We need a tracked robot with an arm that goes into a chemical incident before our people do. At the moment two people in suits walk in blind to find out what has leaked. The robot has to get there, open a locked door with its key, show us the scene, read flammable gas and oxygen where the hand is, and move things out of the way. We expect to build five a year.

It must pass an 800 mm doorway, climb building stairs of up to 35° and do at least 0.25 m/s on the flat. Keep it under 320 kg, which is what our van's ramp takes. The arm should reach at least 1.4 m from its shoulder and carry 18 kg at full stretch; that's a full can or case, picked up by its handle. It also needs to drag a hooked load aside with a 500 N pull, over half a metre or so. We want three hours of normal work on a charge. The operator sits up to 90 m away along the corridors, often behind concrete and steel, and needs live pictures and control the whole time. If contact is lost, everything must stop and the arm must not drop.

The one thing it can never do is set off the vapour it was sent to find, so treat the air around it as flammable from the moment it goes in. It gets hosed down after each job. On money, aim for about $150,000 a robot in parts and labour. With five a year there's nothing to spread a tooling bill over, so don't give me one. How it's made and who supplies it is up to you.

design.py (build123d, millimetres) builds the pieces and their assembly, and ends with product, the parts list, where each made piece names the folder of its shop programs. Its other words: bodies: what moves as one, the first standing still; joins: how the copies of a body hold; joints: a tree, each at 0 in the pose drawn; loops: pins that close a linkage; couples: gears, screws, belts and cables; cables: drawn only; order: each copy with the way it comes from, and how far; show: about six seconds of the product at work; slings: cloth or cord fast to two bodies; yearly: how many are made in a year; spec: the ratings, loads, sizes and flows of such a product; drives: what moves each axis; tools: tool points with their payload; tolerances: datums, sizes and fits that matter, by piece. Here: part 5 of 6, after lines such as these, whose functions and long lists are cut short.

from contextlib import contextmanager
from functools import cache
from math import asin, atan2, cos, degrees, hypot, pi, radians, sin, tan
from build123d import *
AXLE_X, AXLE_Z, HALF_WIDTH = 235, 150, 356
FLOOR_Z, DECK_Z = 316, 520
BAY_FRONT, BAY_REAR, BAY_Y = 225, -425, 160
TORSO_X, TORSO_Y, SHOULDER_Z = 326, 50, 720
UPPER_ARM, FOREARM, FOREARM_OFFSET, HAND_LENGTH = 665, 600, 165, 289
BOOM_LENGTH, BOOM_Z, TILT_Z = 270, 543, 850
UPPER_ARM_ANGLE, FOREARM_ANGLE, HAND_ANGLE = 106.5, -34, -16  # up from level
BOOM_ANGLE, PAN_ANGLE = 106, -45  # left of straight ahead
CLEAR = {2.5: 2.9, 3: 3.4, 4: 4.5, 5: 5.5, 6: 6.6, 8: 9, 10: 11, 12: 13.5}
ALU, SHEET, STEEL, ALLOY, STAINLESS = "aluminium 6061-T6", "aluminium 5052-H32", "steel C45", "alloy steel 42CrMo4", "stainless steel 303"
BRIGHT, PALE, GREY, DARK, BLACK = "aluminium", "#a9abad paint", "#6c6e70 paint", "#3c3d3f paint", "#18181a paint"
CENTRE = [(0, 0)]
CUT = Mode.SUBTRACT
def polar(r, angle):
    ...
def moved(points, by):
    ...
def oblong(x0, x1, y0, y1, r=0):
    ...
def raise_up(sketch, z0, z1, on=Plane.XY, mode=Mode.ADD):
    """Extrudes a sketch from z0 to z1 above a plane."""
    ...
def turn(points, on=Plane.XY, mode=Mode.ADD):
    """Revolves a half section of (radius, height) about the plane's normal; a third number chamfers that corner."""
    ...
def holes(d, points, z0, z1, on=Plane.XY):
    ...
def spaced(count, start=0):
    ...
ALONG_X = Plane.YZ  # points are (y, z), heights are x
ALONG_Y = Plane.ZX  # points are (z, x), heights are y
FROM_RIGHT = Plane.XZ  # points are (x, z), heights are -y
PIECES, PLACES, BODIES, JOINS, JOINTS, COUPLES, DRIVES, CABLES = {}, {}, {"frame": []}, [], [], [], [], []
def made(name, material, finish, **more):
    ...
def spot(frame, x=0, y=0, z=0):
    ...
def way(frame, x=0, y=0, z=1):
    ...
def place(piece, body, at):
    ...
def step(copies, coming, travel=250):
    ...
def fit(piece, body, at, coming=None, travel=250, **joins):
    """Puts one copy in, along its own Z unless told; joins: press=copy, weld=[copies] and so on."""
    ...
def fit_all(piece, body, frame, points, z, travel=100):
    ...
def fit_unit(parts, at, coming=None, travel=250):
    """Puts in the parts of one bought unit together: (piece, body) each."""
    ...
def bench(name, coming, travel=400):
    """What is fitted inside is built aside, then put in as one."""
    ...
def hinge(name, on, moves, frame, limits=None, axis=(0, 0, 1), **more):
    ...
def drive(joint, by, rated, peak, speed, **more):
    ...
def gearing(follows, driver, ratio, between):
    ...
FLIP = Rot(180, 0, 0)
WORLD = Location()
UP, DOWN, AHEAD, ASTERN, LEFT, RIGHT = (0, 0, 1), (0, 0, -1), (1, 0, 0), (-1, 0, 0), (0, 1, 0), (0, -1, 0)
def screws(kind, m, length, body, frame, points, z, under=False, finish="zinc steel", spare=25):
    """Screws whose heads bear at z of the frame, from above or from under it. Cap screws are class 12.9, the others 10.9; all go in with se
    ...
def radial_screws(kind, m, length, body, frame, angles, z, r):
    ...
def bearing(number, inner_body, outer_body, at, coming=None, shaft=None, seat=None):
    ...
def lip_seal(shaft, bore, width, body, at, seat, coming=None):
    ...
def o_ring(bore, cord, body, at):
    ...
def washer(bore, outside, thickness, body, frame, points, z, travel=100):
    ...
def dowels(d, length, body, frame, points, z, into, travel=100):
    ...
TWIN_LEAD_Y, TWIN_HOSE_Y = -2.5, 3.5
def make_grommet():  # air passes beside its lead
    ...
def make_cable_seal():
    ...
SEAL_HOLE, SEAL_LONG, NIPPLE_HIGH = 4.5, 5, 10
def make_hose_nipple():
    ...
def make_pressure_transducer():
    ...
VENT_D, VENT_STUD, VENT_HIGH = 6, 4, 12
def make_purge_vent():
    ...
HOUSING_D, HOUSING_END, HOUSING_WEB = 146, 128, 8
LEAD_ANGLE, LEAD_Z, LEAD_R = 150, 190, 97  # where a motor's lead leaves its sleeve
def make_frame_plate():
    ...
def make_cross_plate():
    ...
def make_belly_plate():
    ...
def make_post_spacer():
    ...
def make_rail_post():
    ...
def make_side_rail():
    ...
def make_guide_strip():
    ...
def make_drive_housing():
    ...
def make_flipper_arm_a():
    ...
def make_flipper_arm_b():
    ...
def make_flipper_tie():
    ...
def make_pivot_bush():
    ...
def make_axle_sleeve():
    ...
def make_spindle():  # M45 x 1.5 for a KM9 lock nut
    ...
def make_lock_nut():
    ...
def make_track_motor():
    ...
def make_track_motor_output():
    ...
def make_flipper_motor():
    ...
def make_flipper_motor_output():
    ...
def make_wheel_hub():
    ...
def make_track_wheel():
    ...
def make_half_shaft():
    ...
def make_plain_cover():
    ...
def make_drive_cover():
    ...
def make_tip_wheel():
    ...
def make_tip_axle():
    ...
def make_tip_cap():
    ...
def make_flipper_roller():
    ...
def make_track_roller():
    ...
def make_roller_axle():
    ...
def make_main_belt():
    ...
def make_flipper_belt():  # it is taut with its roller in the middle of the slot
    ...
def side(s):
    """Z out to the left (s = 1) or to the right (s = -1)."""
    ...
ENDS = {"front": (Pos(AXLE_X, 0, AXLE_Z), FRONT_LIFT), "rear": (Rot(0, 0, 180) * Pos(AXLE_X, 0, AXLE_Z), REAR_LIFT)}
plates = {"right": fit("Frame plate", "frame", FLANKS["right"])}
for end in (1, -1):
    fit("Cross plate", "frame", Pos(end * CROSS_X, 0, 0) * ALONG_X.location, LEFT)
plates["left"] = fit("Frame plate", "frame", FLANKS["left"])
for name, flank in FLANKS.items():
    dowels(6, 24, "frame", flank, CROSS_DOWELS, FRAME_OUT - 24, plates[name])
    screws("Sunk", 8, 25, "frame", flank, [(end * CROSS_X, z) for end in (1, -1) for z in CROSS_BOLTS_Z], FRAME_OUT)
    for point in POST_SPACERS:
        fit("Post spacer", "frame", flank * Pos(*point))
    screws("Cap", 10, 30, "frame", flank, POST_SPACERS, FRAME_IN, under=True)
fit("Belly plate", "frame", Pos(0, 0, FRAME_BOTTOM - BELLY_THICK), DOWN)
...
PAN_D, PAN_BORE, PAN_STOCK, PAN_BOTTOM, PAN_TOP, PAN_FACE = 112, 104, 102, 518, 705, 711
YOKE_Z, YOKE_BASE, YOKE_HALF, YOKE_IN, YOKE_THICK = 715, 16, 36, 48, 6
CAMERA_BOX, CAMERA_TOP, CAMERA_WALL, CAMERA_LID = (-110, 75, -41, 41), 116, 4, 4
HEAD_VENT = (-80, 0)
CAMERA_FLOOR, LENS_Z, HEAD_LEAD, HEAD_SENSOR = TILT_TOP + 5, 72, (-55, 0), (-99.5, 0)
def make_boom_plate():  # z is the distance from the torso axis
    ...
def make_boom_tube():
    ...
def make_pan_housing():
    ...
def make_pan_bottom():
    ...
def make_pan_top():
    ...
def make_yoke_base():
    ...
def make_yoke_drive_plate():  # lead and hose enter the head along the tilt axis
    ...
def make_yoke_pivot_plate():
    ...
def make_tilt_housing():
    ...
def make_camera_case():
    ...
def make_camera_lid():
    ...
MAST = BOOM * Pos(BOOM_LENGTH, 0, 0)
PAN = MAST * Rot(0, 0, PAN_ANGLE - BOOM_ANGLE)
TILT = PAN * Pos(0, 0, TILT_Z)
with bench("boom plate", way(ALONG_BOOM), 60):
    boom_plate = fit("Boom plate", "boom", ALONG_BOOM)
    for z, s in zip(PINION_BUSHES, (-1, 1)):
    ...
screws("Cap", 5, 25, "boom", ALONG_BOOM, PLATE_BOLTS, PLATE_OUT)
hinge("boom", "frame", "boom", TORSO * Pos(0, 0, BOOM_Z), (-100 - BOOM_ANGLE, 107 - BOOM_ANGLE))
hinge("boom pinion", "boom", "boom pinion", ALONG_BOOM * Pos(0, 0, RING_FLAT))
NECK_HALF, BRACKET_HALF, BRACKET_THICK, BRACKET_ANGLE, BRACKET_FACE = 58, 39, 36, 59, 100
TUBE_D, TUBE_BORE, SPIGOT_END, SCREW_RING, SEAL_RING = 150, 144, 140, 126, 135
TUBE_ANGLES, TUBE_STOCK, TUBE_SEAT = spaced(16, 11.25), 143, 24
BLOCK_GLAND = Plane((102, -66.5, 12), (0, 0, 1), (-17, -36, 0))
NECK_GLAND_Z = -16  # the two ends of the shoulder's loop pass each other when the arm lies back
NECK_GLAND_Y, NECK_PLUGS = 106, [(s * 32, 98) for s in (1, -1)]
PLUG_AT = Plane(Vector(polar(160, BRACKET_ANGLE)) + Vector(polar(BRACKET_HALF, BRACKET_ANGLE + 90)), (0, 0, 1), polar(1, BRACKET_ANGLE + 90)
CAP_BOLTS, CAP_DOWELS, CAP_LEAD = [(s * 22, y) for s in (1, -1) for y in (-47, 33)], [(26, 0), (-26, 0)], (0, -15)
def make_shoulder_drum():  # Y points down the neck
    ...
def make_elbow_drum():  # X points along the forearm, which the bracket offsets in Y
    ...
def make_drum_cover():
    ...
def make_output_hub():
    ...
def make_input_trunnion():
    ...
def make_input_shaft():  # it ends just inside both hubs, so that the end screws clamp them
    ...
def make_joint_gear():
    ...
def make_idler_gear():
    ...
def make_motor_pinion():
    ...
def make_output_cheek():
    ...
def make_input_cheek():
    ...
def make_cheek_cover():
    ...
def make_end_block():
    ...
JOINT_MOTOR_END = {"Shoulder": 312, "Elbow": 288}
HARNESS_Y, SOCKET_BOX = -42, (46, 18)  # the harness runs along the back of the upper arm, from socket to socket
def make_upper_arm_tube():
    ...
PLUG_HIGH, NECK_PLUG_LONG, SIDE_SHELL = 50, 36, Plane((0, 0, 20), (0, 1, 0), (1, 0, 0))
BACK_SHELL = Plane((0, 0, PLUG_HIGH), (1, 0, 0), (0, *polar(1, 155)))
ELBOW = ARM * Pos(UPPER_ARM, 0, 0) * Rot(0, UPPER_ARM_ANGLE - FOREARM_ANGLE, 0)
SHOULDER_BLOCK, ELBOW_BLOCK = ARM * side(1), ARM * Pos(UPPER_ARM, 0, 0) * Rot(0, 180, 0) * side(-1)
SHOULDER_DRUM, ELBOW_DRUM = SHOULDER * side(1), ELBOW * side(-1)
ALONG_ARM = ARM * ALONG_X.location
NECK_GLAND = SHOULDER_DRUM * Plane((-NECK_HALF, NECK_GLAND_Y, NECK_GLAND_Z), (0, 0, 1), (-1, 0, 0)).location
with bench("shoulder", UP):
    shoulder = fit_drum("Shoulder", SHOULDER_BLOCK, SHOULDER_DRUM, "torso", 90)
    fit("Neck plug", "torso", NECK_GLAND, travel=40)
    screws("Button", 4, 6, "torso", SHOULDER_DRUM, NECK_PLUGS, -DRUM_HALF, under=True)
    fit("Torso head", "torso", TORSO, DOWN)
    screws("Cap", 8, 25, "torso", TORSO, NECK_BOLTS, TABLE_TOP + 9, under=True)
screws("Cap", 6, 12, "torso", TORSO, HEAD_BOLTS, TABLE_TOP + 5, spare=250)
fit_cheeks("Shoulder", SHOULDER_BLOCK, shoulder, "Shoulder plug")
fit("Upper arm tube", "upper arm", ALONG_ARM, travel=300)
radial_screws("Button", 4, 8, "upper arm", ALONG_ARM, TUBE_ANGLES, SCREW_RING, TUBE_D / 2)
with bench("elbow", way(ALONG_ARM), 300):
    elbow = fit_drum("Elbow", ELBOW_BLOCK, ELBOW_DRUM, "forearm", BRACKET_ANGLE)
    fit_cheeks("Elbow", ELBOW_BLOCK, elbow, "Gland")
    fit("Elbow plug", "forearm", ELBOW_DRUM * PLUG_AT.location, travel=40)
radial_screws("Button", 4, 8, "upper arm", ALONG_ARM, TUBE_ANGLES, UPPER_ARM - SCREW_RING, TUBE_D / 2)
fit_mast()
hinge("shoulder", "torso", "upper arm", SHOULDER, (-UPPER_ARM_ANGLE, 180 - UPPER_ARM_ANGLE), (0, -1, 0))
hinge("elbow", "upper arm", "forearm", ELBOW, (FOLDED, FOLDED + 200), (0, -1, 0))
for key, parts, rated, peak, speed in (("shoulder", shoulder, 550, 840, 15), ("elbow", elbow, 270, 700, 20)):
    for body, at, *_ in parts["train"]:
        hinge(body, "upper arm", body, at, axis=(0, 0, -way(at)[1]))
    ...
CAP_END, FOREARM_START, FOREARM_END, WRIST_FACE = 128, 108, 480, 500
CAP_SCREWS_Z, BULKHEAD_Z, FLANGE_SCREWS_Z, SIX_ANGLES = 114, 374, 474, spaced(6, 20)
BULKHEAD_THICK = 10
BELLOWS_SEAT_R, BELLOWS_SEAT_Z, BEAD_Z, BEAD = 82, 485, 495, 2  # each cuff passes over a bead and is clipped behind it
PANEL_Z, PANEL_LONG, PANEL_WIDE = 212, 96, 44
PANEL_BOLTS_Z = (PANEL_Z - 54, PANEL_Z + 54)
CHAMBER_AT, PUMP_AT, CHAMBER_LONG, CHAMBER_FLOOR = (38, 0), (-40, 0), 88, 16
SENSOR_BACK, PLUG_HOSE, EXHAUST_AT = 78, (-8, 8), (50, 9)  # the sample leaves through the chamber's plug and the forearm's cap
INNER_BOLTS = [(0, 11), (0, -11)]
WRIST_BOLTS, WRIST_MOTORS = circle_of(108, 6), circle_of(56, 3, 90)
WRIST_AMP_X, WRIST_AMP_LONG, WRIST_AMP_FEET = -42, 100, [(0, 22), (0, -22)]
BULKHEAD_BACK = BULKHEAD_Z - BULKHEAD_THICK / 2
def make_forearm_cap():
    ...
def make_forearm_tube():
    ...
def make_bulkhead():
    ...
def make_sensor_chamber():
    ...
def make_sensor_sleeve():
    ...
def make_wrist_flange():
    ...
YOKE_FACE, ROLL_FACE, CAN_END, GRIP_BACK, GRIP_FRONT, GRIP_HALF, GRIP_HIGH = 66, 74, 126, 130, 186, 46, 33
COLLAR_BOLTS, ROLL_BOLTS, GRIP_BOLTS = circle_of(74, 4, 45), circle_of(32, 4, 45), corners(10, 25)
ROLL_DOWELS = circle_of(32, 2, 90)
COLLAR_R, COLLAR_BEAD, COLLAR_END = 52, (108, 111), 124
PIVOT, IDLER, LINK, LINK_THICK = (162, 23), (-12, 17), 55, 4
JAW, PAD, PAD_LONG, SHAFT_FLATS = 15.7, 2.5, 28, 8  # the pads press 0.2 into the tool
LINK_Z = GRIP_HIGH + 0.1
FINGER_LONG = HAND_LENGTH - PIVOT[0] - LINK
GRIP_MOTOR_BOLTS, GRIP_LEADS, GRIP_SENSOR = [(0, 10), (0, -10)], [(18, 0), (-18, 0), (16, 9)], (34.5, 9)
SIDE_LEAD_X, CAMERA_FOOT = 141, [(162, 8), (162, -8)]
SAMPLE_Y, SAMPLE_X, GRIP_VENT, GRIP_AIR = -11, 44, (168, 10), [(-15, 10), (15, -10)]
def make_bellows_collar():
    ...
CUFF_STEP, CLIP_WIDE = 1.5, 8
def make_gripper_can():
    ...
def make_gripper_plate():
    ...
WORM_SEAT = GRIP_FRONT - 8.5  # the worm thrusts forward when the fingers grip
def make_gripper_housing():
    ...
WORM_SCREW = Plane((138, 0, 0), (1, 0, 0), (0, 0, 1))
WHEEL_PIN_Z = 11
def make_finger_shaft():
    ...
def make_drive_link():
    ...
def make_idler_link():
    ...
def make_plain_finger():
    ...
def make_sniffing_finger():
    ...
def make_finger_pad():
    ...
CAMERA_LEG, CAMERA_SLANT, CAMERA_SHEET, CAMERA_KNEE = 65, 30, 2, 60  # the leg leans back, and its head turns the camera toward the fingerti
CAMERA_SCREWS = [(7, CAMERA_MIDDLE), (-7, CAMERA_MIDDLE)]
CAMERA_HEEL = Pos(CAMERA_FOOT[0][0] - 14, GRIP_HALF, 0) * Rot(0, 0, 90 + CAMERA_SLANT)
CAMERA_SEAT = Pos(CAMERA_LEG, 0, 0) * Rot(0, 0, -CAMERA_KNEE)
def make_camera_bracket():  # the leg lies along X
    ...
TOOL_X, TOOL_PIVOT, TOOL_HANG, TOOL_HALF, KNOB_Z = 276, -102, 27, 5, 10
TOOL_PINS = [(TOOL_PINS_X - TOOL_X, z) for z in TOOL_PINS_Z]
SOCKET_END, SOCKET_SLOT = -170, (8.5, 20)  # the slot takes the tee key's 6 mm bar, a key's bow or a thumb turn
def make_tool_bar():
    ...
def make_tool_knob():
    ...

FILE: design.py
@made("Tool socket", ALU, BRIGHT)
def make_tool_socket():  # hangs from its pivot toward -Z
    with BuildPart() as socket:
        turn([(0, 10), (9, 10, 2), (9, -56), (19, -68), (19, SOCKET_END, 1), (14, SOCKET_END, 1), (14, -125), (0, -125)])
        raise_up(oblong(-20, 20, -SOCKET_SLOT[0] / 2, SOCKET_SLOT[0] / 2), SOCKET_END, SOCKET_END + SOCKET_SLOT[1], mode=CUT)
        raise_up(oblong(-10, 10, -20, 11), 0, 10, FROM_RIGHT, CUT)
        holes(CLEAR[5], CENTRE, -10, 0, FROM_RIGHT)
    return socket.part


FORE = ELBOW * Pos(0, 0, FOREARM_OFFSET)
ALONG_FORE = FORE * ALONG_X.location
WRIST_BASE = FORE * Pos(FOREARM, 0, 0)
HAND = WRIST_BASE * Rot(0, FOREARM_ANGLE - HAND_ANGLE, 0)
ALONG_HAND = HAND * ALONG_X.location
BACKWARD, HAND_BACK = way(ALONG_FORE, 0, 0, -1), way(HAND, -1, 0, 0)

dowels(6, 18, "forearm", ALONG_FORE, CAP_DOWELS, BRACKET_FACE - 10, elbow["drum"])
forearm_cap = fit("Forearm cap", "forearm", ALONG_FORE)
fit("Hose seal", "forearm", ALONG_FORE * Pos(*EXHAUST_AT, FOREARM_START + 2 - SEAL_LONG), travel=40, press=forearm_cap)
screws("Cap", 8, 25, "forearm", ALONG_FORE, CAP_BOLTS, FOREARM_START + 2)
WRIST_AMP = ALONG_FORE * Pos(WRIST_AMP_X, 0, FOREARM_START + 2)
fit("Wrist amplifier", "forearm", WRIST_AMP)
screws("Cap", 4, 8, "forearm", WRIST_AMP, WRIST_AMP_FEET, 3, spare=110)
o_ring(140, 2.5, "forearm", ALONG_FORE * Pos(0, 0, CAP_END - 5))
fit("Forearm tube", "forearm", ALONG_FORE)
radial_screws("Button", 4, 8, "forearm", ALONG_FORE, TUBE_ANGLES, CAP_SCREWS_Z, TUBE_D / 2)
fit("Gas detector", "forearm", ALONG_FORE, LEFT, 80)
for z in PANEL_BOLTS_Z:
    radial_screws("Button", 3, 6, "forearm", ALONG_FORE, [0], z, 77)
with bench("gas sampler", way(ALONG_FORE), 250):
    fit("Bulkhead", "forearm", ALONG_FORE)
    CHAMBER = ALONG_FORE * Pos(*CHAMBER_AT, BULKHEAD_BACK)
    chamber = fit("Sensor chamber", "forearm", CHAMBER, BACKWARD)
    fit("Hose seal", "forearm", CHAMBER * Pos(0, 0, -SEAL_LONG), travel=40, press=chamber)
    sleeve = fit("Sensor sleeve", "forearm", CHAMBER * Pos(0, 0, -SENSOR_BACK), BACKWARD, glue=chamber)
    fit("Gas sensor", "forearm", CHAMBER * Pos(0, 0, -SENSOR_BACK), BACKWARD, glue=sleeve)
    fit("Chamber plug", "forearm", CHAMBER * Pos(0, 0, -CHAMBER_LONG), BACKWARD, 40, press=chamber)
    fit("Sample pump", "forearm", ALONG_FORE * Pos(*PUMP_AT, BULKHEAD_BACK), BACKWARD)
    screws("Cap", 4, 16, "forearm", ALONG_FORE, moved(INNER_BOLTS, CHAMBER_AT) + moved(INNER_BOLTS, PUMP_AT), BULKHEAD_BACK + BULKHEAD_THICK)
radial_screws("Button", 4, 8, "forearm", ALONG_FORE, SIX_ANGLES, BULKHEAD_Z, TUBE_D / 2)
with bench("wrist", way(ALONG_FORE), 150):
    fit("Wrist flange", "forearm", ALONG_FORE)
    o_ring(140, 2.5, "forearm", ALONG_FORE * Pos(0, 0, FOREARM_END - 15))
    wrist = [place("Wrist base", "forearm", WRIST_BASE), place("Wrist cross", "wrist cross", HAND), place("Wrist yoke", "wrist yoke", HAND), place("Wrist roll flange", "hand", HAND)]
    step(wrist + [place("Wrist motor", "forearm", ALONG_FORE * Pos(x, y, WRIST_FACE - 3)) for x, y in WRIST_MOTORS], way(ALONG_FORE))
    screws("Cap", 5, 20, "forearm", ALONG_FORE, WRIST_BOLTS, WRIST_FACE - 10, under=True, spare=110)
radial_screws("Button", 4, 8, "forearm", ALONG_FORE, SIX_ANGLES, FLANGE_SCREWS_Z, TUBE_D / 2)
dowels(4, 10, "hand", ALONG_HAND, ROLL_DOWELS, ROLL_FACE - 6, wrist[3])
collar = fit("Bellows collar", "wrist yoke", ALONG_HAND)
screws("Cap", 4, 12, "wrist yoke", ALONG_HAND, COLLAR_BOLTS, YOKE_FACE + 4)
lip_seal(65, 85, 8, "wrist yoke", ALONG_HAND * Pos(0, 0, COLLAR_END - 8), collar)
bellows = fit("Bellows", "wrist yoke", FORE, "tied")
fit("Bellows clip", "wrist yoke", ALONG_HAND * Pos(0, 0, COLLAR_BEAD[1] + CUFF_STEP + 0.5), "tied", clamp=bellows)
fit("Rear bellows clip", "forearm", ALONG_FORE * Pos(0, 0, BELLOWS_SEAT_Z + 0.3), "tied")
fit("Gripper can", "hand", ALONG_HAND)
screws("Cap", 4, 10, "hand", ALONG_HAND, ROLL_BOLTS, ROLL_FACE + 4)

LOOPS, JAWS, worm_wheels = [], {"left": HAND * Pos(*PIVOT), "right": HAND * FLIP * Pos(*PIVOT)}, {}
with bench("gripper", way(ALONG_HAND), 150):
    grip_housing = fit("Gripper housing", "hand", HAND)
    for s in (1, -1):
        fit("Hose seal", "hand", HAND * Pos(SIDE_LEAD_X, s * (GRIP_HALF - SEAL_LONG), 0) * side(s), travel=40, press=grip_housing)
    bearing("708", "gripper worm", "hand", ALONG_HAND * Pos(0, 0, WORM_SEAT), HAND_BACK, seat=grip_housing)
    for jaw, pivot in JAWS.items():
        crank = f"{jaw} crank"
        for face in (pivot, pivot * FLIP):
            fit("Finger bush", "hand", face * Pos(0, 0, GRIP_HIGH - 10), travel=40, press=grip_housing)
        worm_wheels[jaw] = fit("Worm wheel", crank, pivot, HAND_BACK, 100)
        shaft = fit("Finger shaft", crank, pivot, travel=100)
        dowels(4, 16, crank, pivot * ALONG_X.location * FLIP, [(0, -WHEEL_PIN_Z)], -8, shaft)
    with bench("gripper drive", HAND_BACK, 100):
        grip_plate = fit("Gripper plate", "hand", ALONG_HAND)
        for point in GRIP_LEADS:
            fit("Hose seal", "hand", ALONG_HAND * Pos(*point, CAN_END), travel=30, press=grip_plate)
        grip_motor = fit_unit([("Gripper motor", "hand"), ("Gripper motor output", "gripper worm")], HAND, HAND_BACK)
        screws("Sunk", 3, 8, "hand", ALONG_HAND, GRIP_MOTOR_BOLTS, GRIP_BACK)
        worm = fit("Gripper worm", "gripper worm", HAND, way(ALONG_HAND))
        screws("Set", 3, 4, "gripper worm", HAND * WORM_SCREW.location, CENTRE, 6.4)
        fit("Pressure transducer", "hand", ALONG_HAND * Pos(*GRIP_SENSOR, GRIP_BACK))
    fit("Purge vent", "hand", HAND * FROM_RIGHT.location * Pos(*GRIP_VENT, GRIP_HALF), travel=30)
    fit("Camera bracket", "hand", HAND * CAMERA_HEEL, way(HAND, 0, 1, 0))
    screws("Cap", 3, 6, "hand", HAND * ALONG_Y.location, [(z, x) for x, z in CAMERA_FOOT], GRIP_HALF + CAMERA_SHEET)
    camera_at = HAND * CAMERA_HEEL * CAMERA_SEAT
    fit("Wrist camera", "hand", camera_at, way(camera_at, 1, 0, 0))
    screws("Cap", 4, 8, "hand", camera_at * ALONG_Y.location, CAMERA_SCREWS, 0)
screws("Cap", 4, 50, "hand", ALONG_HAND, GRIP_BOLTS, GRIP_FRONT - 20)


def fit_finger(jaw):
    pivot, crank, idler = JAWS[jaw], f"{jaw} crank", f"{jaw} idler"
    with bench(f"{jaw} finger", way(pivot, 0, 1, 0), 60):
        jaw_copy = fit("Plain finger" if jaw == "left" else "Sniffing finger", f"{jaw} finger", pivot * Pos(LINK, 0, 0))
        pad = fit("Finger pad", f"{jaw} finger", pivot * Pos(LINK + FINGER_LONG, -JAW, 0) * FROM_RIGHT.location, travel=40, glue=jaw_copy)
        if jaw == "right":
            fit("Hose seal", "right finger", pivot * Pos(LINK + SAMPLE_X, SAMPLE_Y + SEAL_LONG, 0) * side(1), travel=40, press=jaw_copy)
    for s, level, face in ((1, "top", pivot), (-1, "bottom", pivot * FLIP)):
        second = (IDLER[0], s * IDLER[1])
        fit("Drive link", crank, face * Pos(0, 0, LINK_Z), travel=30)
        washer(4.3, 12, 1, crank, face, CENTRE, LINK_Z + LINK_THICK)
        screws("Button", 4, 8, crank, face, CENTRE, LINK_Z + LINK_THICK + 1)
        fit("Idler link", f"{idler} {level}", face * Pos(*second, LINK_Z), travel=30)
        fit_all("Link screw", "hand", face, [second], GRIP_HIGH, 30)
        fit_all("Link screw", f"{jaw} finger", face * Pos(LINK, 0, 0), [(0, 0), second], GRIP_HIGH, 30)
        hinge(f"{idler} {level}", "hand", f"{idler} {level}", pivot * Pos(*IDLER))
        LOOPS.append({"between": [f"{idler} {level}", f"{jaw} finger"], "at": spot(pivot, LINK + IDLER[0], IDLER[1]), "axis": way(pivot)})
    hinge("grip" if jaw == "left" else crank, "hand", crank, pivot, (-5, 55) if jaw == "left" else None)
    hinge(f"{jaw} finger", crank, f"{jaw} finger", pivot * Pos(LINK, 0, 0))
    return pad


right_pad = fit_finger("right")
TOOL = HAND * Pos(TOOL_X, 0, 0)
with bench("door tool", way(HAND, 0, 1, 0), 40):
    tool_bar = fit("Tool bar", "door tool", TOOL * FROM_RIGHT.location)
    dowels(6, 28, "door tool", TOOL * FROM_RIGHT.location, TOOL_PINS, -14, tool_bar)
    fit("Tool knob", "door tool", TOOL * Pos(14, 0, KNOB_Z) * ALONG_X.location)
    screws("Cap", 5, 16, "door tool", TOOL * Pos(14, 0, KNOB_Z) * ALONG_X.location, CENTRE, 7)
    hanging = TOOL * Pos(0, TOOL_HALF, TOOL_PIVOT) * Rot(0, TOOL_HANG, 0)
    fit("Tool socket", "door tool", hanging, way(HAND, 0, 1, 0))
    screws("Button", 5, 16, "door tool", hanging * side(1), CENTRE, 9)
fit_finger("left")
JOINTS.append({"name": "door tool", "type": "slide", "on": "right finger", "moves": "door tool", "at": spot(TOOL), "axis": way(HAND, 0, 1, 0), "range": [0, 20], "after": {"grip": 35}, "comes_out": True, "holds_by": [right_pad, tool_bar]})

PITCHED = HAND_ANGLE - FOREARM_ANGLE
hinge("wrist pitch", "forearm", "wrist cross", HAND, (-90 - PITCHED, 90 - PITCHED), (0, -1, 0))
hinge("wrist yaw", "wrist cross", "wrist yoke", HAND, (-90, 90))
hinge("wrist roll", "wrist yoke", "hand", ALONG_HAND * Pos(0, 0, YOKE_FACE), (-180, 180))
hinge("gripper worm", "hand", "gripper worm", ALONG_HAND * Pos(0, 0, PIVOT[0]))
gearing("gripper worm", "grip", 24, [worm, worm_wheels["left"]])
gearing("right crank", "gripper worm", 1 / 24, [worm_wheels["right"], worm])
# The wrist's motors stand in the forearm and turn its joints through its own gears; each drive is listed at its joint
drive("wrist pitch", wrist[0:2], 70, 120, 30)
drive("wrist yaw", wrist[1:3], 70, 120, 30)
drive("wrist roll", wrist[2:4], 30, 55, 45)
drive("grip", grip_motor, 15, 20, 21)
SLINGS = [[bellows, "forearm", "wrist yoke"]]


# ---------------------------------------------------------------- cables, hoses and rope

BEND = 3.3  # radius of a cable's bends, in diameters
WIRE = 1.5  # over the insulation of a single 0.25 mm2 wire


def leg(body, frame, *points, bend=0):
    """Corners of a route; bend: their radius, where the cable hangs free."""
    return [(body, (frame * Pos(*point)).position, bend) for point in points]


def coil(body, frame, r, start, quarters, z0, z1):
    """So many quarter turns about the frame's Z, from the angle start; clockwise if they are negative."""
    count = abs(quarters)
    return leg(body, frame, *[(*polar(r * 2**0.5, start + (45 + 90 * k) * quarters / count), z0 + (z1 - z0) * (k + 0.5) / count) for k in range(count)], bend=r)


def cable(d, route, finish="black rubber"):
    """A cable along the corners of a route, each rounded as far as its neighbours leave room."""
    points = [point for _, point, _ in route]
    runs = [b - a for a, b in zip(points, points[1:])]
    wants = [0, *((corner[2] or BEND * d) * tan(radians(a.get_angle(b)) / 2) for corner, a, b in zip(route[1:], runs, runs[1:])), 0]
    room = [run.length / max(run.length, a + b) for run, a, b in zip(runs, wants, wants[1:])]
    stations = [(route[0][0], points[0], runs[0])]
    for k in range(1, len(runs)):
        back = wants[k] * min(room[k - 1], room[k])
        stations += [(route[k][0], points[k] + run.normalized() * back * s, run) for run, s in ((runs[k - 1], -1), (runs[k], 1))]
    stations.append((route[-1][0], points[-1], runs[-1]))
    kept = [a for a, b in zip(stations, stations[1:]) if (b[1] - a[1]).length > 0.5] + stations[-1:]
    CABLES.append({"d": d, "finish": finish, "through": [[body, [round(v, 2) for v in point], [round(v, 4) for v in run.normalized()]] for body, point, run in kept]})


def wire_pair(route, apart):
    """The two wires of a flow switch, side by side along the direction apart."""
    for s in (1, -1):
        cable(WIRE, [(body, point + Vector(apart) * s * WIRE / 2, bend) for body, point, bend in route], SIGNAL)


def in_bay(*points):
    return leg("frame", WORLD, *points)


def hop(d, a, b, level, finish="black rubber"):
    """Up from one socket, across and down to another."""
    cable(d, in_bay(a, (*a[:2], level), (*b[:2], level), b), finish)


AXES = ["supply", "winch", "rear left wheels", "rear flippers", "front flippers", "front right wheels", "torso", "logic"]
SUPPLY_PIN, COMMAND_PIN, MOTOR_PIN, SENSOR_PIN = -32, -8, 16, 34  # along an amplifier's socket, outward
CAGE_TOP = TRAY_TOP + MOUNT_HIGH + 125
RED, SIGNAL = "red rubber", "grey rubber"


def amp_pin(axis, along):
    k = AXES.index(axis)
    x, y = AMP_PLACES[k]
    return x, y + along * y / abs(y), TRAY_TOP + AMP_HIGH[AMPS[k]] + 8


def board_plug(name):
    return *moved([BOARD_PLUGS[name]], BOARD_AT)[0], TRAY_TOP + BOARD_LIFT + BOARD_THICK


def post(unit, s):
    return unit[0], unit[1] + s * 13, TRAY_TOP + UNIT_HIGH + UNIT_POST


def bus_pin(point, high=BUS_SCREW):
    return *moved([point], BUS_AT)[0], TRAY_TOP + high


def harness_pin(module, x=0):
    return HARNESS_AT[0] + x, HARNESS_AT[1] + HARNESS_MODULES[module], TRAY_TOP + HARNESS_HIGH


def battery_post(end, s):
    return BOX_X + end * BATTERY_POST[0], s * (BATTERY_Y - BATTERY_POST[1] - 9), BATTERY_LEAD_Z


def from_panel(d, start, end, finish, turn_x=CAGE_X):
    """From the rear plate over the card cage, and down to a socket."""
    cable(d, in_bay(start, (turn_x, *start[1:]), (*end[:2], start[2]), end), finish)


# supply
ISOLATOR_X, (SWITCH_A, SWITCH_B) = REAR_IN + ISOLATOR_LONG, SWITCHES_AT.values()
cable(8, in_bay(battery_post(1, 1), battery_post(1, -1)), RED)
for s, end, y, finish in ((1, post(FUSE_AT, 1), post(FUSE_AT, 1)[1], RED), (-1, bus_pin(BUS_MINUS, BUS_STUD), -110, "black rubber")):
    cable(8, in_bay(battery_post(-1, s), (battery_post(-1, s)[0], y, BATTERY_LEAD_Z), (*end[:2], BATTERY_LEAD_Z), end), finish)
for off, end in ((8, post(FUSE_AT, -1)), (-8, post(SWITCH_A, 1))):
    from_panel(8, (ISOLATOR_X, ISOLATOR_AT[0] + off, ISOLATOR_AT[1]), end, RED, CAGE_X - 45)
hop(8, post(SWITCH_A, -1), post(SWITCH_B, -1), 390, RED)
hop(8, post(SWITCH_B, 1), bus_pin(BUS_PLUS, BUS_STUD), 390, RED)
for k, axis in enumerate(AXES[1:-1]):
    hop(8 if AMPS[k + 1] == "Power amplifier" else 4, bus_pin(BUS_WAYS[k]), amp_pin(axis, SUPPLY_PIN), 458 - 4 * k, RED)
for k, axis in enumerate(AXES[:-1]):
    x, y, _ = pin = amp_pin(axis, COMMAND_PIN)
    hop(3, (CAGE_X + 80, y / abs(y) * (12 + 8 * (k // 2)), CAGE_TOP), pin, 476, SIGNAL)
for box in BOXES:
    for s, finish in ((-1, RED), (1, "black rubber")):
        y, z = BATTERY_Y - BATTERY_POST[1], BATTERY_TOP + BAR_THICK + 6
        cable(4, leg("frame", box, (s * 10, BATTERY_Y - CHARGE_HALF[1], z), (s * 10, y, z), (s * (BATTERY_POST[0] - 9), y, BATTERY_LEAD_Z + 2)), finish)

# logic rail, ahead of the main switches
from_panel(4, (ISOLATOR_X, ISOLATOR_AT[0] - 9, ISOLATOR_AT[1] - 11), amp_pin("logic", SUPPLY_PIN), RED, CAGE_X + 100)
hop(4, bus_pin(BUS_RETURNS[5]), amp_pin("logic", SUPPLY_PIN + 8), 428)
hop(4, amp_pin("logic", MOTOR_PIN), (CAGE_X + 80, -95, CAGE_TOP), 484, RED)
hop(4, amp_pin("logic", SENSOR_PIN), amp_pin("supply", SUPPLY_PIN), 432, RED)
hop(3, board_plug("logic"), amp_pin("logic", COMMAND_PIN), 414, SIGNAL)

# interlock, buttons, tether and intercom
from_panel(3, (ISOLATOR_X, ISOLATOR_AT[0], ISOLATOR_AT[1] - 12), board_plug("supply"), RED, CAGE_X + 100)
hop(3, bus_pin(BUS_RETURNS[4]), (board_plug("supply")[0] + 3, *board_plug("supply")[1:]), 423)
from_panel(4, (REAR_IN, TETHER_AT[0] - 4.5, TETHER_AT[1]), board_plug("tether"), RED, CAGE_X - 95)
for box, name in zip(BOXES, ("left box", "right box")):  # the two vents' flow switches in series: a wire to each, and one between them
    x, vents, z = BOX_HALF - VENT_STUD, [-y for y, _ in BOX_VENTS], BOX_VENTS[0][1]
    cable(WIRE, leg("frame", box, *[(x - out, y, z - 1) for out, y in zip((0, 10, 10, 0), sorted(2 * vents))]), SIGNAL)
    for y, off in zip(vents, (-1, 1)):
        plug = Vector(board_plug(name)) + (0, off, 0)
        inside = [(x, y, z + 1), (x - 22 - off, y, z + 1), (x - 22 - off, BAY_Y + 14, z + 1), (off, BAY_Y + 14, 470), (off, BAY_Y + 14, BATTERY_LEAD_Z), (off, BAY_Y - 20, BATTERY_LEAD_Z)]
        cable(WIRE, leg("frame", box, *inside) + in_bay((plug.X, plug.Y, 462), tuple(plug)), SIGNAL)
for name, (x, y) in SWITCHES_AT.items():
    hop(4, board_plug(name), (x - 11, y, TRAY_TOP + UNIT_HIGH), 405, SIGNAL)
hop(3, (*SENSOR_AT, TRAY_TOP + 11), board_plug("bay"), 365, SIGNAL)
hop(3, (CAGE_X + 80, 0, CAGE_TOP), board_plug("computer"), 478, SIGNAL)
from_panel(3, (REAR_IN, START_AT[0], START_AT[1] + 5), board_plug("start"), SIGNAL, CAGE_X - 60)

slack = [STOP_AT, (STOP_AT[0], -120), (STOP_AT[0] + 45, -120), (STOP_AT[0] + 45, board_plug("stop")[1]), board_plug("stop")[:2]]  # the lid lifts on it
cable(4, in_bay((*STOP_AT, DECK_Z - END_PLATE), *[(*point, 498) for point in slack], board_plug("stop")), RED)
cable(4, in_bay((REAR_IN, *TETHER_AT), (CAGE_X - 80, *TETHER_AT), (CAGE_X - 40, 110, TETHER_AT[1]), (CAGE_X - 40, 110, CAGE_TOP)), SIGNAL)
for y in (INTERCOM_AT[0] - 1.5, INTERCOM_AT[0] + 1.5):
    cable(2.5, in_bay((FRONT_IN, y, INTERCOM_AT[1]), (170, y, INTERCOM_AT[1]), (120, y, 490), (CAGE_X + 80, y, 490), (CAGE_X + 80, y, CAGE_TOP)), SIGNAL)
cable(5, in_bay((FRONT_IN - 100, WINCH_AT[0], WINCH_AT[1] + 12), (*amp_pin("winch", MOTOR_PIN)[:2], WINCH_AT[1] + 12), amp_pin("winch", MOTOR_PIN)))

# track and flipper motors
LEAD_X, LEAD_UP = polar(LEAD_R, LEAD_ANGLE)
for end, (axle, lift) in ENDS.items():
    for s in (1, -1):
        axis = f"{end} flippers" if s > 0 else {"front": "front right wheels", "rear": "rear left wheels"}[end]
        pin, y = amp_pin(axis, MOTOR_PIN), s * FLOOR_GROMMETS[0][1]
        down = [(LEAD_X, y, LEAD_UP), (LEAD_X, s * LEAD_Z, LEAD_UP), (polar(40, LEAD_ANGLE)[0], s * LEAD_Z, polar(40, LEAD_ANGLE)[1])]
        over = spot(axle, LEAD_X, y)[:2]
        if end == "front" and s < 0:  # under the winch motor
            start = in_bay(pin, (*pin[:2], 468), (over[0], -144, 468), (over[0], -144, 390), (*over, 350))
        else:
            start = in_bay(pin, (*pin[:2], 466), (*over, 466))
        cable(8, start + leg("frame", axle, *down))
    motor, slack = axle * side(-1), [(*polar(r, LEAD_ANGLE + turned), z) for r, turned, z in ((46, 75, 80), (46, 50, 98), (46, 25, 118), (48, 0, 145), (48, 0, 170), (40, 0, 170))]
    cable(2.5, leg(f"{end} flippers", motor, *[(*polar(51, LEAD_ANGLE + lift), z) for z in (41, 55)]) + leg("frame", motor, *slack), SIGNAL)
    vent = [(*polar(r, LEAD_ANGLE + lift), z) for r, z in ((HOUSING_D / 2 - VENT_STUD, 95), (51, 95), (51, 41))]  # the flow switch shares the transducer's plug
    wire_pair(leg(f"{end} flippers", motor, *vent), way(motor, *polar(1, LEAD_ANGLE + lift + 90), 0))
    hop(3, amp_pin(axis, SENSOR_PIN), board_plug(f"{end} track"), 419, SIGNAL)

# to the harness block
hop(6, amp_pin("torso", MOTOR_PIN), harness_pin(5), 456)
hop(4, amp_pin("supply", MOTOR_PIN), harness_pin(4, -8), 450)
for start, end, finish, level in ((BUS_WAYS[10], (3, -8), RED, 426), (BUS_RETURNS[11], (3, 8), "black rubber", 431), (BUS_WAYS[11], (4, 8), RED, 436)):  # the arm's two cores and the boom's red one
    hop(4.5, bus_pin(start), harness_pin(*end), level, finish)
hop(5, (CAGE_X + 80, 95, CAGE_TOP), harness_pin(2), 488, SIGNAL)
for k, name in enumerate(("arm", "head")):
    hop(3, board_plug(name), harness_pin(k), 412 + 4 * k, SIGNAL)

# torso
HARNESS_FACE = HARNESS_AT[0] + HARNESS_HALF[0] - TORSO_X
cable(5, leg("frame", TORSO, (HARNESS_FACE, -8.5, PORT_Z), (-59, -8.5, PORT_Z), (-68, 0, STATOR_LEAD_Z), (-42.5, 0, STATOR_LEAD_Z)))
for y, r, z in ((-4, 41, BRAKE_Z + 8), (4, 30, ENCODER_Z + 4)):
    cable(3, leg("frame", TORSO, (HARNESS_FACE, y, PORT_Z + 7.5), (-62, y, PORT_Z + 7.5), (-56, y, z), (-r, y, z)), SIGNAL)

# camera boom and head
SOCKET_Z, FLAT, LOOP_AHEAD = CAP_FLOOR + JUNCTION_HIGH, 0.6, 25
cable(6, leg("frame", TORSO, (HARNESS_FACE, 8.5, PORT_Z), (-55, 8.5, PORT_Z), (-55, 8.5, SOCKET_Z - 12), (JUNCTION_X - JUNCTION_HALF, 8.5, SOCKET_Z - 12)))
# Each flat lead is four loose clock-spring tapes, 4.5 x 0.15, of rolled copper 0.035 thick: in a loop of 7 mm radius it is strained 0.25 %.
for z, s in zip(AIR_Z, (-1, 1)):  # it lies round its groove and back along its ring; the loop rolls half as fast as the boom turns
    inner, outer, loop = GROOVE_R + 0.5, RING_BORE / 2 - 0.5, BOOM_ANGLE + LOOP_AHEAD
    roll = (outer - inner) / 2
    riser = [(JUNCTION_X + 12, s, SOCKET_Z), (JUNCTION_X + 12, s, SOCKET_Z + 4), (RISER_R - 6, s, SOCKET_Z + 12), (RISER_R + 2, s, 385), (RISER_R + 2, s, GEAR_BOTTOM), (RISER_R, s, z)]
    cable(FLAT, leg("frame", TORSO, *riser) + leg("frame", TORSO, *[(*polar(inner, loop * k / 11), z) for k in range(1, 11)], bend=inner) + leg("frame", TORSO, (*polar(inner, loop), z), bend=roll)
          + leg("boom", TORSO, (*polar(outer, loop), z), bend=roll) + leg("boom", BOOM, (*polar(outer, LOOP_AHEAD / 2), z), bend=outer)
          + leg("boom", BOOM, (outer, 0, z), (CROSS_BORE_X, 0, z), (CROSS_BORE_X, 0, BOOM_Z + s * 17.3))
          + leg("boom", BOOM, *[(x, 0, BOOM_Z + s * off) for x, off in ((218, 17.3), (238, 7), (BOOM_LENGTH - JUNCTION_HALF, 7))], bend=15), SIGNAL)
cable(4, leg("boom", BOOM, (BOOM_LENGTH - JUNCTION_HALF, 0, BOOM_Z), (BOOM_MOTOR_FACE + BOOM_MOTOR_LONG, 0, BOOM_Z)))
cable(4, leg("boom", MAST, (0, 14, BOOM_Z), (0, 44, BOOM_Z), (0, 44, PAN_TOP - 35), (0, 28, PAN_TOP - 35)))


def round_yoke(off, out):
    """Forward from the yoke's base, clear of the tilting housing, round the drive plate and in along the tilt axis; nothing here bends with the tilt."""
    low, wide = YOKE_Z + YOKE_BASE + 22, YOKE_IN + YOKE_THICK + 24 + out
    return leg("pan", PAN, (0, off, low), (62 - out, off, low), (62 - out, YOKE_IN + 4, low), (0, wide, low + 35), (0, wide, TILT_Z + off))


pan_coil = leg("boom", MAST, (JUNCTION_HALF, -14, BOOM_Z), (42, -14, BOOM_Z)) + coil("boom", MAST, 34, 0, 6, 552, 600) + leg("boom", MAST, (-34, -16, 602), bend=24)  # it winds and unwinds with the pan
twist = leg("pan", PAN, (0, YOKE_IN, TILT_Z + TWIN_LEAD_Y)) + leg("tilt", TILT, (0, -33, 0), (-72, -33, 0), (-72, 12, -7), (-27, 12, -7))  # it twists in the hollow tilt servo
cable(6, pan_coil + leg("pan", PAN, (0, TWIN_LEAD_Y, 632)) + round_yoke(TWIN_LEAD_Y, 0) + twist)
cable(5, leg("tilt", TILT, (-27.5, 0, 7), (*HEAD_LEAD, 7), (*HEAD_LEAD, LENS_Z), (-36, 0, LENS_Z)))
cable(2.5, leg("tilt", TILT, (*HEAD_SENSOR, CAMERA_FLOOR + 15), (*HEAD_SENSOR, LENS_Z + 14), (-36, 0, LENS_Z + 14)), SIGNAL)
wire_pair(leg("tilt", TILT, (*HEAD_VENT, CAMERA_TOP + CAMERA_LID - VENT_STUD), (*HEAD_VENT, 104), (-60, 24, 104), (-60, 12, LENS_Z + 20), (-36, 12, LENS_Z + 20)), way(TILT, 1, 1, 0))

# arm harness
shoulder_in, elbow_out = (leg("upper arm", block, (JOINT_MOTOR_END[name] - SOCKET_BOX[0], HARNESS_Y, 0)) for name, block in (("Shoulder", SHOULDER_BLOCK), ("Elbow", ELBOW_BLOCK)))
shoulder_gland, elbow_gland = SHOULDER_BLOCK * BLOCK_GLAND.location, ELBOW_BLOCK * BLOCK_GLAND.location
shell, plug = ELBOW_DRUM * PLUG_AT.location * BACK_SHELL.location, ELBOW_DRUM * PLUG_AT.location
NECK_LEAD_Z, TWIST_R = SHOULDER_Z - NECK_GLAND_Y, 38
for d, off, finish in ((4.5, -5.4, RED), (6, 0, SIGNAL), (4.5, 5.4, "black rubber")):  # loose cores; a coil in the torso's foot and the run above it share the torso's turn
    r, low = TWIST_R + off, PORT_Z - 5
    cable(d, leg("frame", TORSO, (HARNESS_FACE, -off, low), (-62, -off, low), (-42, -r, low)) + coil("frame", TORSO, r, 270, 4, low, low - 14)
          + leg("frame", TORSO, (r, -r, low - 17), (r, off, low - 21), (0, off, low - 21)) + leg("torso", TORSO, (0, off, NECK_LEAD_Z), (-28, NECK_GLAND_Z + off, NECK_LEAD_Z), (8 - NECK_HALF, NECK_GLAND_Z + off, NECK_LEAD_Z)), finish)
cable(13, leg("torso", NECK_GLAND, (0, 0, NECK_PLUG_LONG), (0, 0, NECK_PLUG_LONG + 32)) + leg("torso", TORSO, (-180, 30, 590), (-150, 170, 650), bend=50)
      + leg("upper arm", shoulder_gland * SIDE_SHELL.location, (0, 0, 110), (0, 0, 22), bend=50))
cable(10, leg("upper arm", shoulder_gland, (0, 0, -2), (0, 0, -27)) + shoulder_in)
link_start, link_end = JOINT_MOTOR_END["Shoulder"] - 26, UPPER_ARM - JOINT_MOTOR_END["Elbow"] + 26  # two turns, so that the elbow is plugged in before it enters the tube
cable(11, leg("upper arm", ALONG_ARM, (-12, 46, link_start)) + coil("upper arm", ALONG_ARM, 46, 90, 8, link_start, link_end) + leg("upper arm", ALONG_ARM, (12, 46, link_end)))
cable(10, elbow_out + leg("upper arm", elbow_gland, (0, 0, -27)) + leg("upper arm", elbow_gland, (0, 0, 72), bend=70)
      + leg("upper arm", ELBOW * Rot(0, FOREARM_ANGLE, 0), (-138, 0, 10), (-100, 0, 95), bend=150) + leg("forearm", shell, (0, 0, 112), (0, 0, 24), bend=150))

# forearm, wrist and gripper
WRIST_PLATE = WRIST_FACE - 3
AMP_SIDE, AMP_TOP = WRIST_AMP_X + 12, FOREARM_START + 2 + WRIST_AMP_LONG
cable(10, leg("forearm", plug, (0, 0, -2), (0, 0, -22)) + leg("forearm", ALONG_FORE, (3, -17, 170), (AMP_SIDE, -8, 170)))
service = coil("forearm", ALONG_FORE * Pos(0, 0, 285) * side(-1), 33, 180, -4, 32, 46)  # the wrist is plugged in before it enters the tube
cable(10, leg("forearm", ALONG_FORE, (WRIST_AMP_X, -10, AMP_TOP), (WRIST_AMP_X, -10, 225), (-33, -30, 260)) + service + leg("forearm", ALONG_FORE, (-33, -46, 325), (0, -33, 360), (0, -33, WRIST_PLATE)))
cable(4, leg("forearm", ALONG_FORE, (AMP_SIDE, -12, 195), (36, -12, 195)))
cable(3, leg("forearm", ALONG_FORE, (*CHAMBER_AT, BULKHEAD_BACK - SENSOR_BACK), (*CHAMBER_AT, PANEL_Z + PANEL_LONG / 2 - 0.5)), SIGNAL)
cable(3, leg("forearm", ALONG_FORE, (*PUMP_AT, BULKHEAD_BACK - 55), (*PUMP_AT, 290), (-30, 36, 262), (48, 36, 240), (48, PANEL_WIDE / 2 - 0.5, 240)))
for angle in spaced(3, 90):
    lead, motor = Vector(polar(42, angle - 45)), Vector(polar(28, angle))
    end = motor + (lead - motor).normalized() * 16
    cable(3, leg("forearm", ALONG_FORE, (lead.X, lead.Y, WRIST_PLATE), (lead.X, lead.Y, 410), (end.X, end.Y, 410)))
roll_coil = leg("forearm", ALONG_FORE, (AMP_SIDE, 13, AMP_TOP - 5)) + coil("forearm", ALONG_FORE, 20, 90, -6, AMP_TOP - 4, 245) + leg("forearm", ALONG_FORE, (-20, -20, 250), (-16, 10, 280), (0, 0, 315))  # it winds and unwinds with the roll
cable(6, roll_coil + leg("wrist cross", HAND, (0, 0, 0)) + leg("hand", HAND, (YOKE_FACE - 20, 0, 0), (CAN_END - 32, 0, 0)))
cable(3, leg("hand", HAND, (CAN_END - 32, -1, -8), (ROLL_FACE + 8, -1, -8), (ROLL_FACE + 8, *GRIP_LEADS[0]), (SIDE_LEAD_X, *GRIP_LEADS[0]), (SIDE_LEAD_X, 96.5, 0)), SIGNAL)
cable(2, leg("hand", HAND, (GRIP_BACK + 8, GRIP_SENSOR[0] - 6, GRIP_SENSOR[1]), (GRIP_BACK + 8, *GRIP_LEADS[2]), (ROLL_FACE + 11, *GRIP_LEADS[2]), (ROLL_FACE + 11, 2, 9), (CAN_END - 32, 2, 9)), SIGNAL)
x, z = GRIP_VENT
wire_pair(leg("hand", HAND, (x, VENT_STUD - GRIP_HALF, z), (x, -35, z), (GRIP_BACK + 8, -35, 12), (GRIP_BACK + 8, GRIP_SENSOR[0] - 5, 12)), way(HAND, 0, 0, 1))

# hoses: finger to pump, pump to sensor chamber, chamber to the outside; tank to regulator, bay to drive housings, mast to camera head
HOSE = "clear"
cable(3, leg("right finger", JAWS["right"] * Pos(LINK, 0, 0), (SAMPLE_X, SAMPLE_Y + 2, 0), (SAMPLE_X, 22, 0), (0, 50, 0))
      + leg("hand", HAND, (SIDE_LEAD_X, -78, 0), (SIDE_LEAD_X, *GRIP_LEADS[1]), (CAN_END - 33, *GRIP_LEADS[1]), (ROLL_FACE + 5, -5.5, 0), (YOKE_FACE - 20, -5.5, 0))
      + leg("wrist cross", HAND, (0, -5.5, 0)) + leg("forearm", ALONG_FORE, (*polar(5.5, 150), 475), (*polar(38, 150), 450), (*polar(38, 150), 400), (*PUMP_AT, 388), (*PUMP_AT, BULKHEAD_BACK)), HOSE)
cable(3, leg("forearm", ALONG_FORE, (PUMP_AT[0] + 15, 6, BULKHEAD_BACK - 12), (0, 6, BULKHEAD_BACK - 12), (0, 6, 392), (*CHAMBER_AT, 392), (*CHAMBER_AT, BULKHEAD_BACK - SEAL_LONG)), HOSE)
outlet = moved([PLUG_HOSE], CHAMBER_AT)[0]
cable(3, leg("forearm", ALONG_FORE, (*outlet, BULKHEAD_BACK - CHAMBER_LONG + 8), (*outlet, 155), (*EXHAUST_AT, 125), (*EXHAUST_AT, FOREARM_START + 2 - SEAL_LONG)), HOSE)
cable(6, in_bay((TANK_X, REGULATOR_AT[0], TANK_Z + 13), (TANK_X, REGULATOR_AT[0], REGULATOR_AT[1] - 19)), "stainless steel")
for axle, _ in ENDS.values():
    y = FLOOR_AIR[1][1]
    cable(4, leg("frame", axle, (-LEAD_R, y, FLOOR_Z - AXLE_Z - NIPPLE_HIGH), (-LEAD_R, y, 0), (-LEAD_R, LEAD_Z, 0), (-65 - NIPPLE_HIGH, LEAD_Z, 0)), HOSE)
cable(3, leg("pan", PAN, (0, TWIN_HOSE_Y, YOKE_Z + YOKE_BASE - 3)) + round_yoke(TWIN_HOSE_Y, 6) + leg("pan", PAN, (0, YOKE_IN + YOKE_THICK - 3, TILT_Z + TWIN_HOSE_Y)), HOSE)

# winch rope: braided HMPE, 3 mm, breaks at 9 kN, spliced to the hook; the winch pulls 0.9 kN, 1.5 kN peak
over = leg("frame", WORLD, (*ROPE_RISE, SHEAVE_Z + SHEAVE_R), (ROPE_DROP.X, ROPE_DROP.Y, SHEAVE_Z + SHEAVE_R), bend=SHEAVE_R)
cable(ROPE_D, in_bay((ROPE_RISE[0], WINCH_AT[0] - (DRUM_D + ROPE_D) / 2, WINCH_AT[1])) + over + leg("frame", HOOK, (0, 0, FAIRLEAD_FOOT[0] - HOOK_Z)) + leg("hook", HOOK, (0, 0, 10)), "#b8b8b0 fabric")

if __name__ == "__main__":
    assembly = Compound(children=[
        *[at * make_frame_plate() for at in PLACES["Frame plate"]],  # Frame plate
        *[at * make_cross_plate() for at in PLACES["Cross plate"]],  # Cross plate
        *[at * make_post_spacer() for at in PLACES["Post spacer"]],  # Post spacer
        *[at * make_belly_plate() for at in PLACES["Belly plate"]],  # Belly plate
        *[at * make_drive_housing() for at in PLACES["Drive housing"]],  # Drive housing
        *[at * make_flipper_tie() for at in PLACES["Flipper tie"]],  # Flipper tie
        *[at * make_flipper_arm_a() for at in PLACES["Flipper arm A"]],  # Flipper arm A
        *[at * make_tip_axle() for at in PLACES["Tip axle"]],  # Tip axle
        *[at * make_pivot_bush() for at in PLACES["Pivot bush"]],  # Pivot bush
        *[at * make_flipper_arm_b() for at in PLACES["Flipper arm B"]],  # Flipper arm B
        *[at * make_axle_sleeve() for at in PLACES["Axle sleeve"]],  # Axle sleeve
        *[at * make_spindle() for at in PLACES["Spindle"]],  # Spindle
        *[at * make_wheel_hub() for at in PLACES["Wheel hub"]],  # Wheel hub
        *[at * make_track_wheel() for at in PLACES["Track wheel"]],  # Track wheel
        *[at * make_plain_cover() for at in PLACES["Plain cover"]],  # Plain cover
        *[at * make_tip_wheel() for at in PLACES["Tip wheel"]],  # Tip wheel
        *[at * make_tip_cap() for at in PLACES["Tip cap"]],  # Tip cap
        *[at * make_guide_strip() for at in PLACES["Guide strip"]],  # Guide strip
        *[at * make_roller_axle() for at in PLACES["Roller axle"]],  # Roller axle
        *[at * make_flipper_roller() for at in PLACES["Flipper roller"]],  # Flipper roller
        *[at * make_half_shaft() for at in PLACES["Half shaft"]],  # Half shaft
        *[at * make_drive_cover() for at in PLACES["Drive cover"]],  # Drive cover
        *[at * make_rail_post() for at in PLACES["Rail post"]],  # Rail post
        *[at * make_side_rail() for at in PLACES["Side rail"]],  # Side rail
        *[at * make_track_roller() for at in PLACES["Track roller"]],  # Track roller
        *[at * make_chassis_tub() for at in PLACES["Chassis tub"]],  # Chassis tub
        *[at * make_front_plate() for at in PLACES["Front plate"]],  # Front plate
        *[at * make_rear_plate() for at in PLACES["Rear plate"]],  # Rear plate
        *[at * make_side_box() for at in PLACES["Side box"]],  # Side box

        *[at * make_box_floor() for at in PLACES["Box floor"]],  # Box floor
        *[at * make_deck_frame() for at in PLACES["Deck frame"]],  # Deck frame
        *[at * make_electronics_tray() for at in PLACES["Electronics tray"]],  # Electronics tray
        *[at * make_winch_drum() for at in PLACES["Winch drum"]],  # Winch drum
        *[at * make_winch_bracket() for at in PLACES["Winch bracket"]],  # Winch bracket
        *[at * make_sheave_bracket() for at in PLACES["Sheave bracket"]],  # Sheave bracket
        *[at * make_tank_bracket() for at in PLACES["Tank bracket"]],  # Tank bracket
        *[at * make_gear_housing() for at in PLACES["Gear housing"]],  # Gear housing
        *[at * make_torso_hub() for at in PLACES["Torso hub"]],  # Torso hub
        *[at * make_cable_tube() for at in PLACES["Cable tube"]],  # Cable tube
        *[at * make_motor_can() for at in PLACES["Motor can"]],  # Motor can
        *[at * make_rotor_shaft() for at in PLACES["Rotor shaft"]],  # Rotor shaft
        *[at * make_end_shield() for at in PLACES["End shield"]],  # End shield
        *[at * make_torso_housing() for at in PLACES["Torso housing"]],  # Torso housing
        *[at * make_torso_bottom() for at in PLACES["Torso bottom"]],  # Torso bottom
        *[at * make_boom_ring() for at in PLACES["Boom ring"]],  # Boom ring
        *[at * make_ring_liner() for at in PLACES["Ring liner"]],  # Ring liner
        *[at * make_crown_ring() for at in PLACES["Crown ring"]],  # Crown ring
        *[at * make_turntable() for at in PLACES["Turntable"]],  # Turntable
        *[at * make_torso_clamp() for at in PLACES["Torso clamp"]],  # Torso clamp
        *[at * make_clamp_cap() for at in PLACES["Clamp cap"]],  # Clamp cap
        *[at * make_torso_saddle() for at in PLACES["Torso saddle"]],  # Torso saddle
        *[at * make_tool_holder() for at in PLACES["Tool holder"]],  # Tool holder
        *[at * make_fairlead() for at in PLACES["Fairlead"]],  # Fairlead
        *[at * make_hawse_bush() for at in PLACES["Hawse bush"]],  # Hawse bush
        *[at * make_tee_key() for at in PLACES["Tee key"]],  # Tee key
        *[at * make_winch_hook() for at in PLACES["Winch hook"]],  # Winch hook
        *[at * make_interlock_board() for at in PLACES["Interlock board"]],  # Interlock board
        *[at * make_battery_bar() for at in PLACES["Battery bar"]],  # Battery bar
        *[at * make_box_gasket() for at in PLACES["Box gasket"]],  # Box gasket
        *[at * make_box_lid() for at in PLACES["Box lid"]],  # Box lid
        *[at * make_bay_gasket() for at in PLACES["Bay gasket"]],  # Bay gasket
        *[at * make_bay_lid() for at in PLACES["Bay lid"]],  # Bay lid
        *[at * make_stand_base() for at in PLACES["Stand base"]],  # Stand base
        *[at * make_stand_block() for at in PLACES["Stand block"]],  # Stand block
        *[at * make_stand_post() for at in PLACES["Stand post"]],  # Stand post
        *[at * make_stand_top() for at in PLACES["Stand top"]],  # Stand top
        *[at * make_boom_plate() for at in PLACES["Boom plate"]],  # Boom plate
        *[at * make_boom_pinion() for at in PLACES["Boom pinion"]],  # Boom pinion
        *[at * make_shoulder_drum() for at in PLACES["Shoulder drum"]],  # Shoulder drum
        *[at * make_output_hub() for at in PLACES["Output hub"]],  # Output hub
        *[at * make_drum_cover() for at in PLACES["Drum cover"]],  # Drum cover
        *[at * make_input_trunnion() for at in PLACES["Input trunnion"]],  # Input trunnion
        *[at * make_input_shaft() for at in PLACES["Input shaft"]],  # Input shaft
        *[at * make_joint_gear() for at in PLACES["Joint gear"]],  # Joint gear
        *[at * make_torso_head() for at in PLACES["Torso head"]],  # Torso head
        *[at * make_input_cheek() for at in PLACES["Input cheek"]],  # Input cheek
        *[at * make_idler_gear() for at in PLACES["Idler gear"]],  # Idler gear
        *[at * make_end_block() for at in PLACES["End block"]],  # End block
        *[at * make_motor_pinion() for at in PLACES["Motor pinion"]],  # Motor pinion
        *[at * make_output_cheek() for at in PLACES["Output cheek"]],  # Output cheek
        *[at * make_cheek_cover() for at in PLACES["Cheek cover"]],  # Cheek cover
        *[at * make_upper_arm_tube() for at in PLACES["Upper arm tube"]],  # Upper arm tube
        *[at * make_elbow_drum() for at in PLACES["Elbow drum"]],  # Elbow drum
        *[at * make_pan_housing() for at in PLACES["Pan housing"]],  # Pan housing
        *[at * make_pan_bottom() for at in PLACES["Pan bottom"]],  # Pan bottom
        *[at * make_boom_tube() for at in PLACES["Boom tube"]],  # Boom tube
        *[at * make_pan_top() for at in PLACES["Pan top"]],  # Pan top
        *[at * make_yoke_base() for at in PLACES["Yoke base"]],  # Yoke base
        *[at * make_yoke_drive_plate() for at in PLACES["Yoke drive plate"]],  # Yoke drive plate
        *[at * make_tilt_housing() for at in PLACES["Tilt housing"]],  # Tilt housing
        *[at * make_camera_case() for at in PLACES["Camera case"]],  # Camera case
        *[at * make_camera_lid() for at in PLACES["Camera lid"]],  # Camera lid
        *[at * make_yoke_pivot_plate() for at in PLACES["Yoke pivot plate"]],  # Yoke pivot plate
        *[at * make_forearm_cap() for at in PLACES["Forearm cap"]],  # Forearm cap
        *[at * make_forearm_tube() for at in PLACES["Forearm tube"]],  # Forearm tube
        *[at * make_bulkhead() for at in PLACES["Bulkhead"]],  # Bulkhead
        *[at * make_sensor_chamber() for at in PLACES["Sensor chamber"]],  # Sensor chamber
        *[at * make_sensor_sleeve() for at in PLACES["Sensor sleeve"]],  # Sensor sleeve
        *[at * make_wrist_flange() for at in PLACES["Wrist flange"]],  # Wrist flange
        *[at * make_bellows_collar() for at in PLACES["Bellows collar"]],  # Bellows collar
        *[at * make_gripper_can() for at in PLACES["Gripper can"]],  # Gripper can
        *[at * make_gripper_housing() for at in PLACES["Gripper housing"]],  # Gripper housing
        *[at * make_finger_shaft() for at in PLACES["Finger shaft"]],  # Finger shaft
        *[at * make_gripper_plate() for at in PLACES["Gripper plate"]],  # Gripper plate
        *[at * make_camera_bracket() for at in PLACES["Camera bracket"]],  # Camera bracket
        *[at * make_sniffing_finger() for at in PLACES["Sniffing finger"]],  # Sniffing finger
        *[at * make_finger_pad() for at in PLACES["Finger pad"]],  # Finger pad
        *[at * make_drive_link() for at in PLACES["Drive link"]],  # Drive link
        *[at * make_idler_link() for at in PLACES["Idler link"]],  # Idler link
        *[at * make_tool_bar() for at in PLACES["Tool bar"]],  # Tool bar
        *[at * make_tool_knob() for at in PLACES["Tool knob"]],  # Tool knob
        *[at * make_tool_socket() for at in PLACES["Tool socket"]],  # Tool socket
        *[at * make_plain_finger() for at in PLACES["Plain finger"]],  # Plain finger
        *[at * make_pressure_transducer() for at in PLACES["Pressure transducer"]],  # Pressure transducer
        *[at * make_purge_vent() for at in PLACES["Purge vent"]],  # Purge vent
        *[at * make_flipper_motor() for at in PLACES["Flipper motor"]],  # Flipper motor
        *[at * make_flipper_motor_output() for at in PLACES["Flipper motor output"]],  # Flipper motor output
        *[at * make_cable_seal() for at in PLACES["Cable seal"]],  # Cable seal
        *[at * make_hose_nipple() for at in PLACES["Hose nipple"]],  # Hose nipple
        *[at * make_track_motor() for at in PLACES["Track motor"]],  # Track motor
        *[at * make_track_motor_output() for at in PLACES["Track motor output"]],  # Track motor output
        *[at * make_lock_nut() for at in PLACES["Lock nut"]],  # Lock nut
        *[at * make_flipper_belt() for at in PLACES["Flipper belt"]],  # Flipper belt
        *[at * make_main_belt() for at in PLACES["Main belt"]],  # Main belt
        *[at * make_grommet() for at in PLACES["Grommet"]],  # Grommet
        *[at * make_winch_motor() for at in PLACES["Winch motor"]],  # Winch motor
        *[at * make_winch_motor_output() for at in PLACES["Winch motor output"]],  # Winch motor output
        *[at * make_intercom() for at in PLACES["Intercom"]],  # Intercom
        *[at * make_rope_sheave() for at in PLACES["Rope sheave"]],  # Rope sheave
        *[at * make_sheave_screw() for at in PLACES["Sheave screw"]],  # Sheave screw
        *[at * make_air_tank() for at in PLACES["Air tank"]],  # Air tank
        *[at * make_regulator() for at in PLACES["Regulator"]],  # Regulator
        *[at * make_purge_coupling() for at in PLACES["Purge coupling"]],  # Purge coupling
        *[at * make_relief_valve() for at in PLACES["Relief valve"]],  # Relief valve
        *[at * make_start_button() for at in PLACES["Start button"]],  # Start button
        *[at * make_charge_socket() for at in PLACES["Charge socket"]],  # Charge socket
        *[at * make_tether_socket() for at in PLACES["Tether socket"]],  # Tether socket
        *[at * make_torso_flexspline() for at in PLACES["Torso flexspline"]],  # Torso flexspline
        *[at * make_torso_bearing_outer() for at in PLACES["Torso bearing outer"]],  # Torso bearing outer
        *[at * make_torso_bearing_inner() for at in PLACES["Torso bearing inner"]],  # Torso bearing inner
        *[at * make_torso_circular_spline() for at in PLACES["Torso circular spline"]],  # Torso circular spline
        *[at * make_torso_stator() for at in PLACES["Torso stator"]],  # Torso stator
        *[at * make_torso_rotor() for at in PLACES["Torso rotor"]],  # Torso rotor
        *[at * make_torso_wave_generator() for at in PLACES["Torso wave generator"]],  # Torso wave generator
        *[at * make_torso_brake_disc() for at in PLACES["Torso brake disc"]],  # Torso brake disc
        *[at * make_torso_brake() for at in PLACES["Torso brake"]],  # Torso brake
        *[at * make_torso_encoder() for at in PLACES["Torso encoder"]],  # Torso encoder
        *[at * make_junction_block() for at in PLACES["Junction block"]],  # Junction block
        *[at * make_rubber_mount() for at in PLACES["Rubber mount"]],  # Rubber mount
        *[at * make_card_cage() for at in PLACES["Card cage"]],  # Card cage
        *[at * make_battery_isolator() for at in PLACES["Battery isolator"]],  # Battery isolator
        *[at * make_converter() for at in PLACES["Converter"]],  # Converter
        *[at * make_logic_switch() for at in PLACES["Logic switch"]],  # Logic switch
        *[at * make_small_amplifier() for at in PLACES["Small amplifier"]],  # Small amplifier
        *[at * make_power_amplifier() for at in PLACES["Power amplifier"]],  # Power amplifier
        *[at * make_main_fuse() for at in PLACES["Main fuse"]],  # Main fuse
        *[at * make_main_switch() for at in PLACES["Main switch"]],  # Main switch
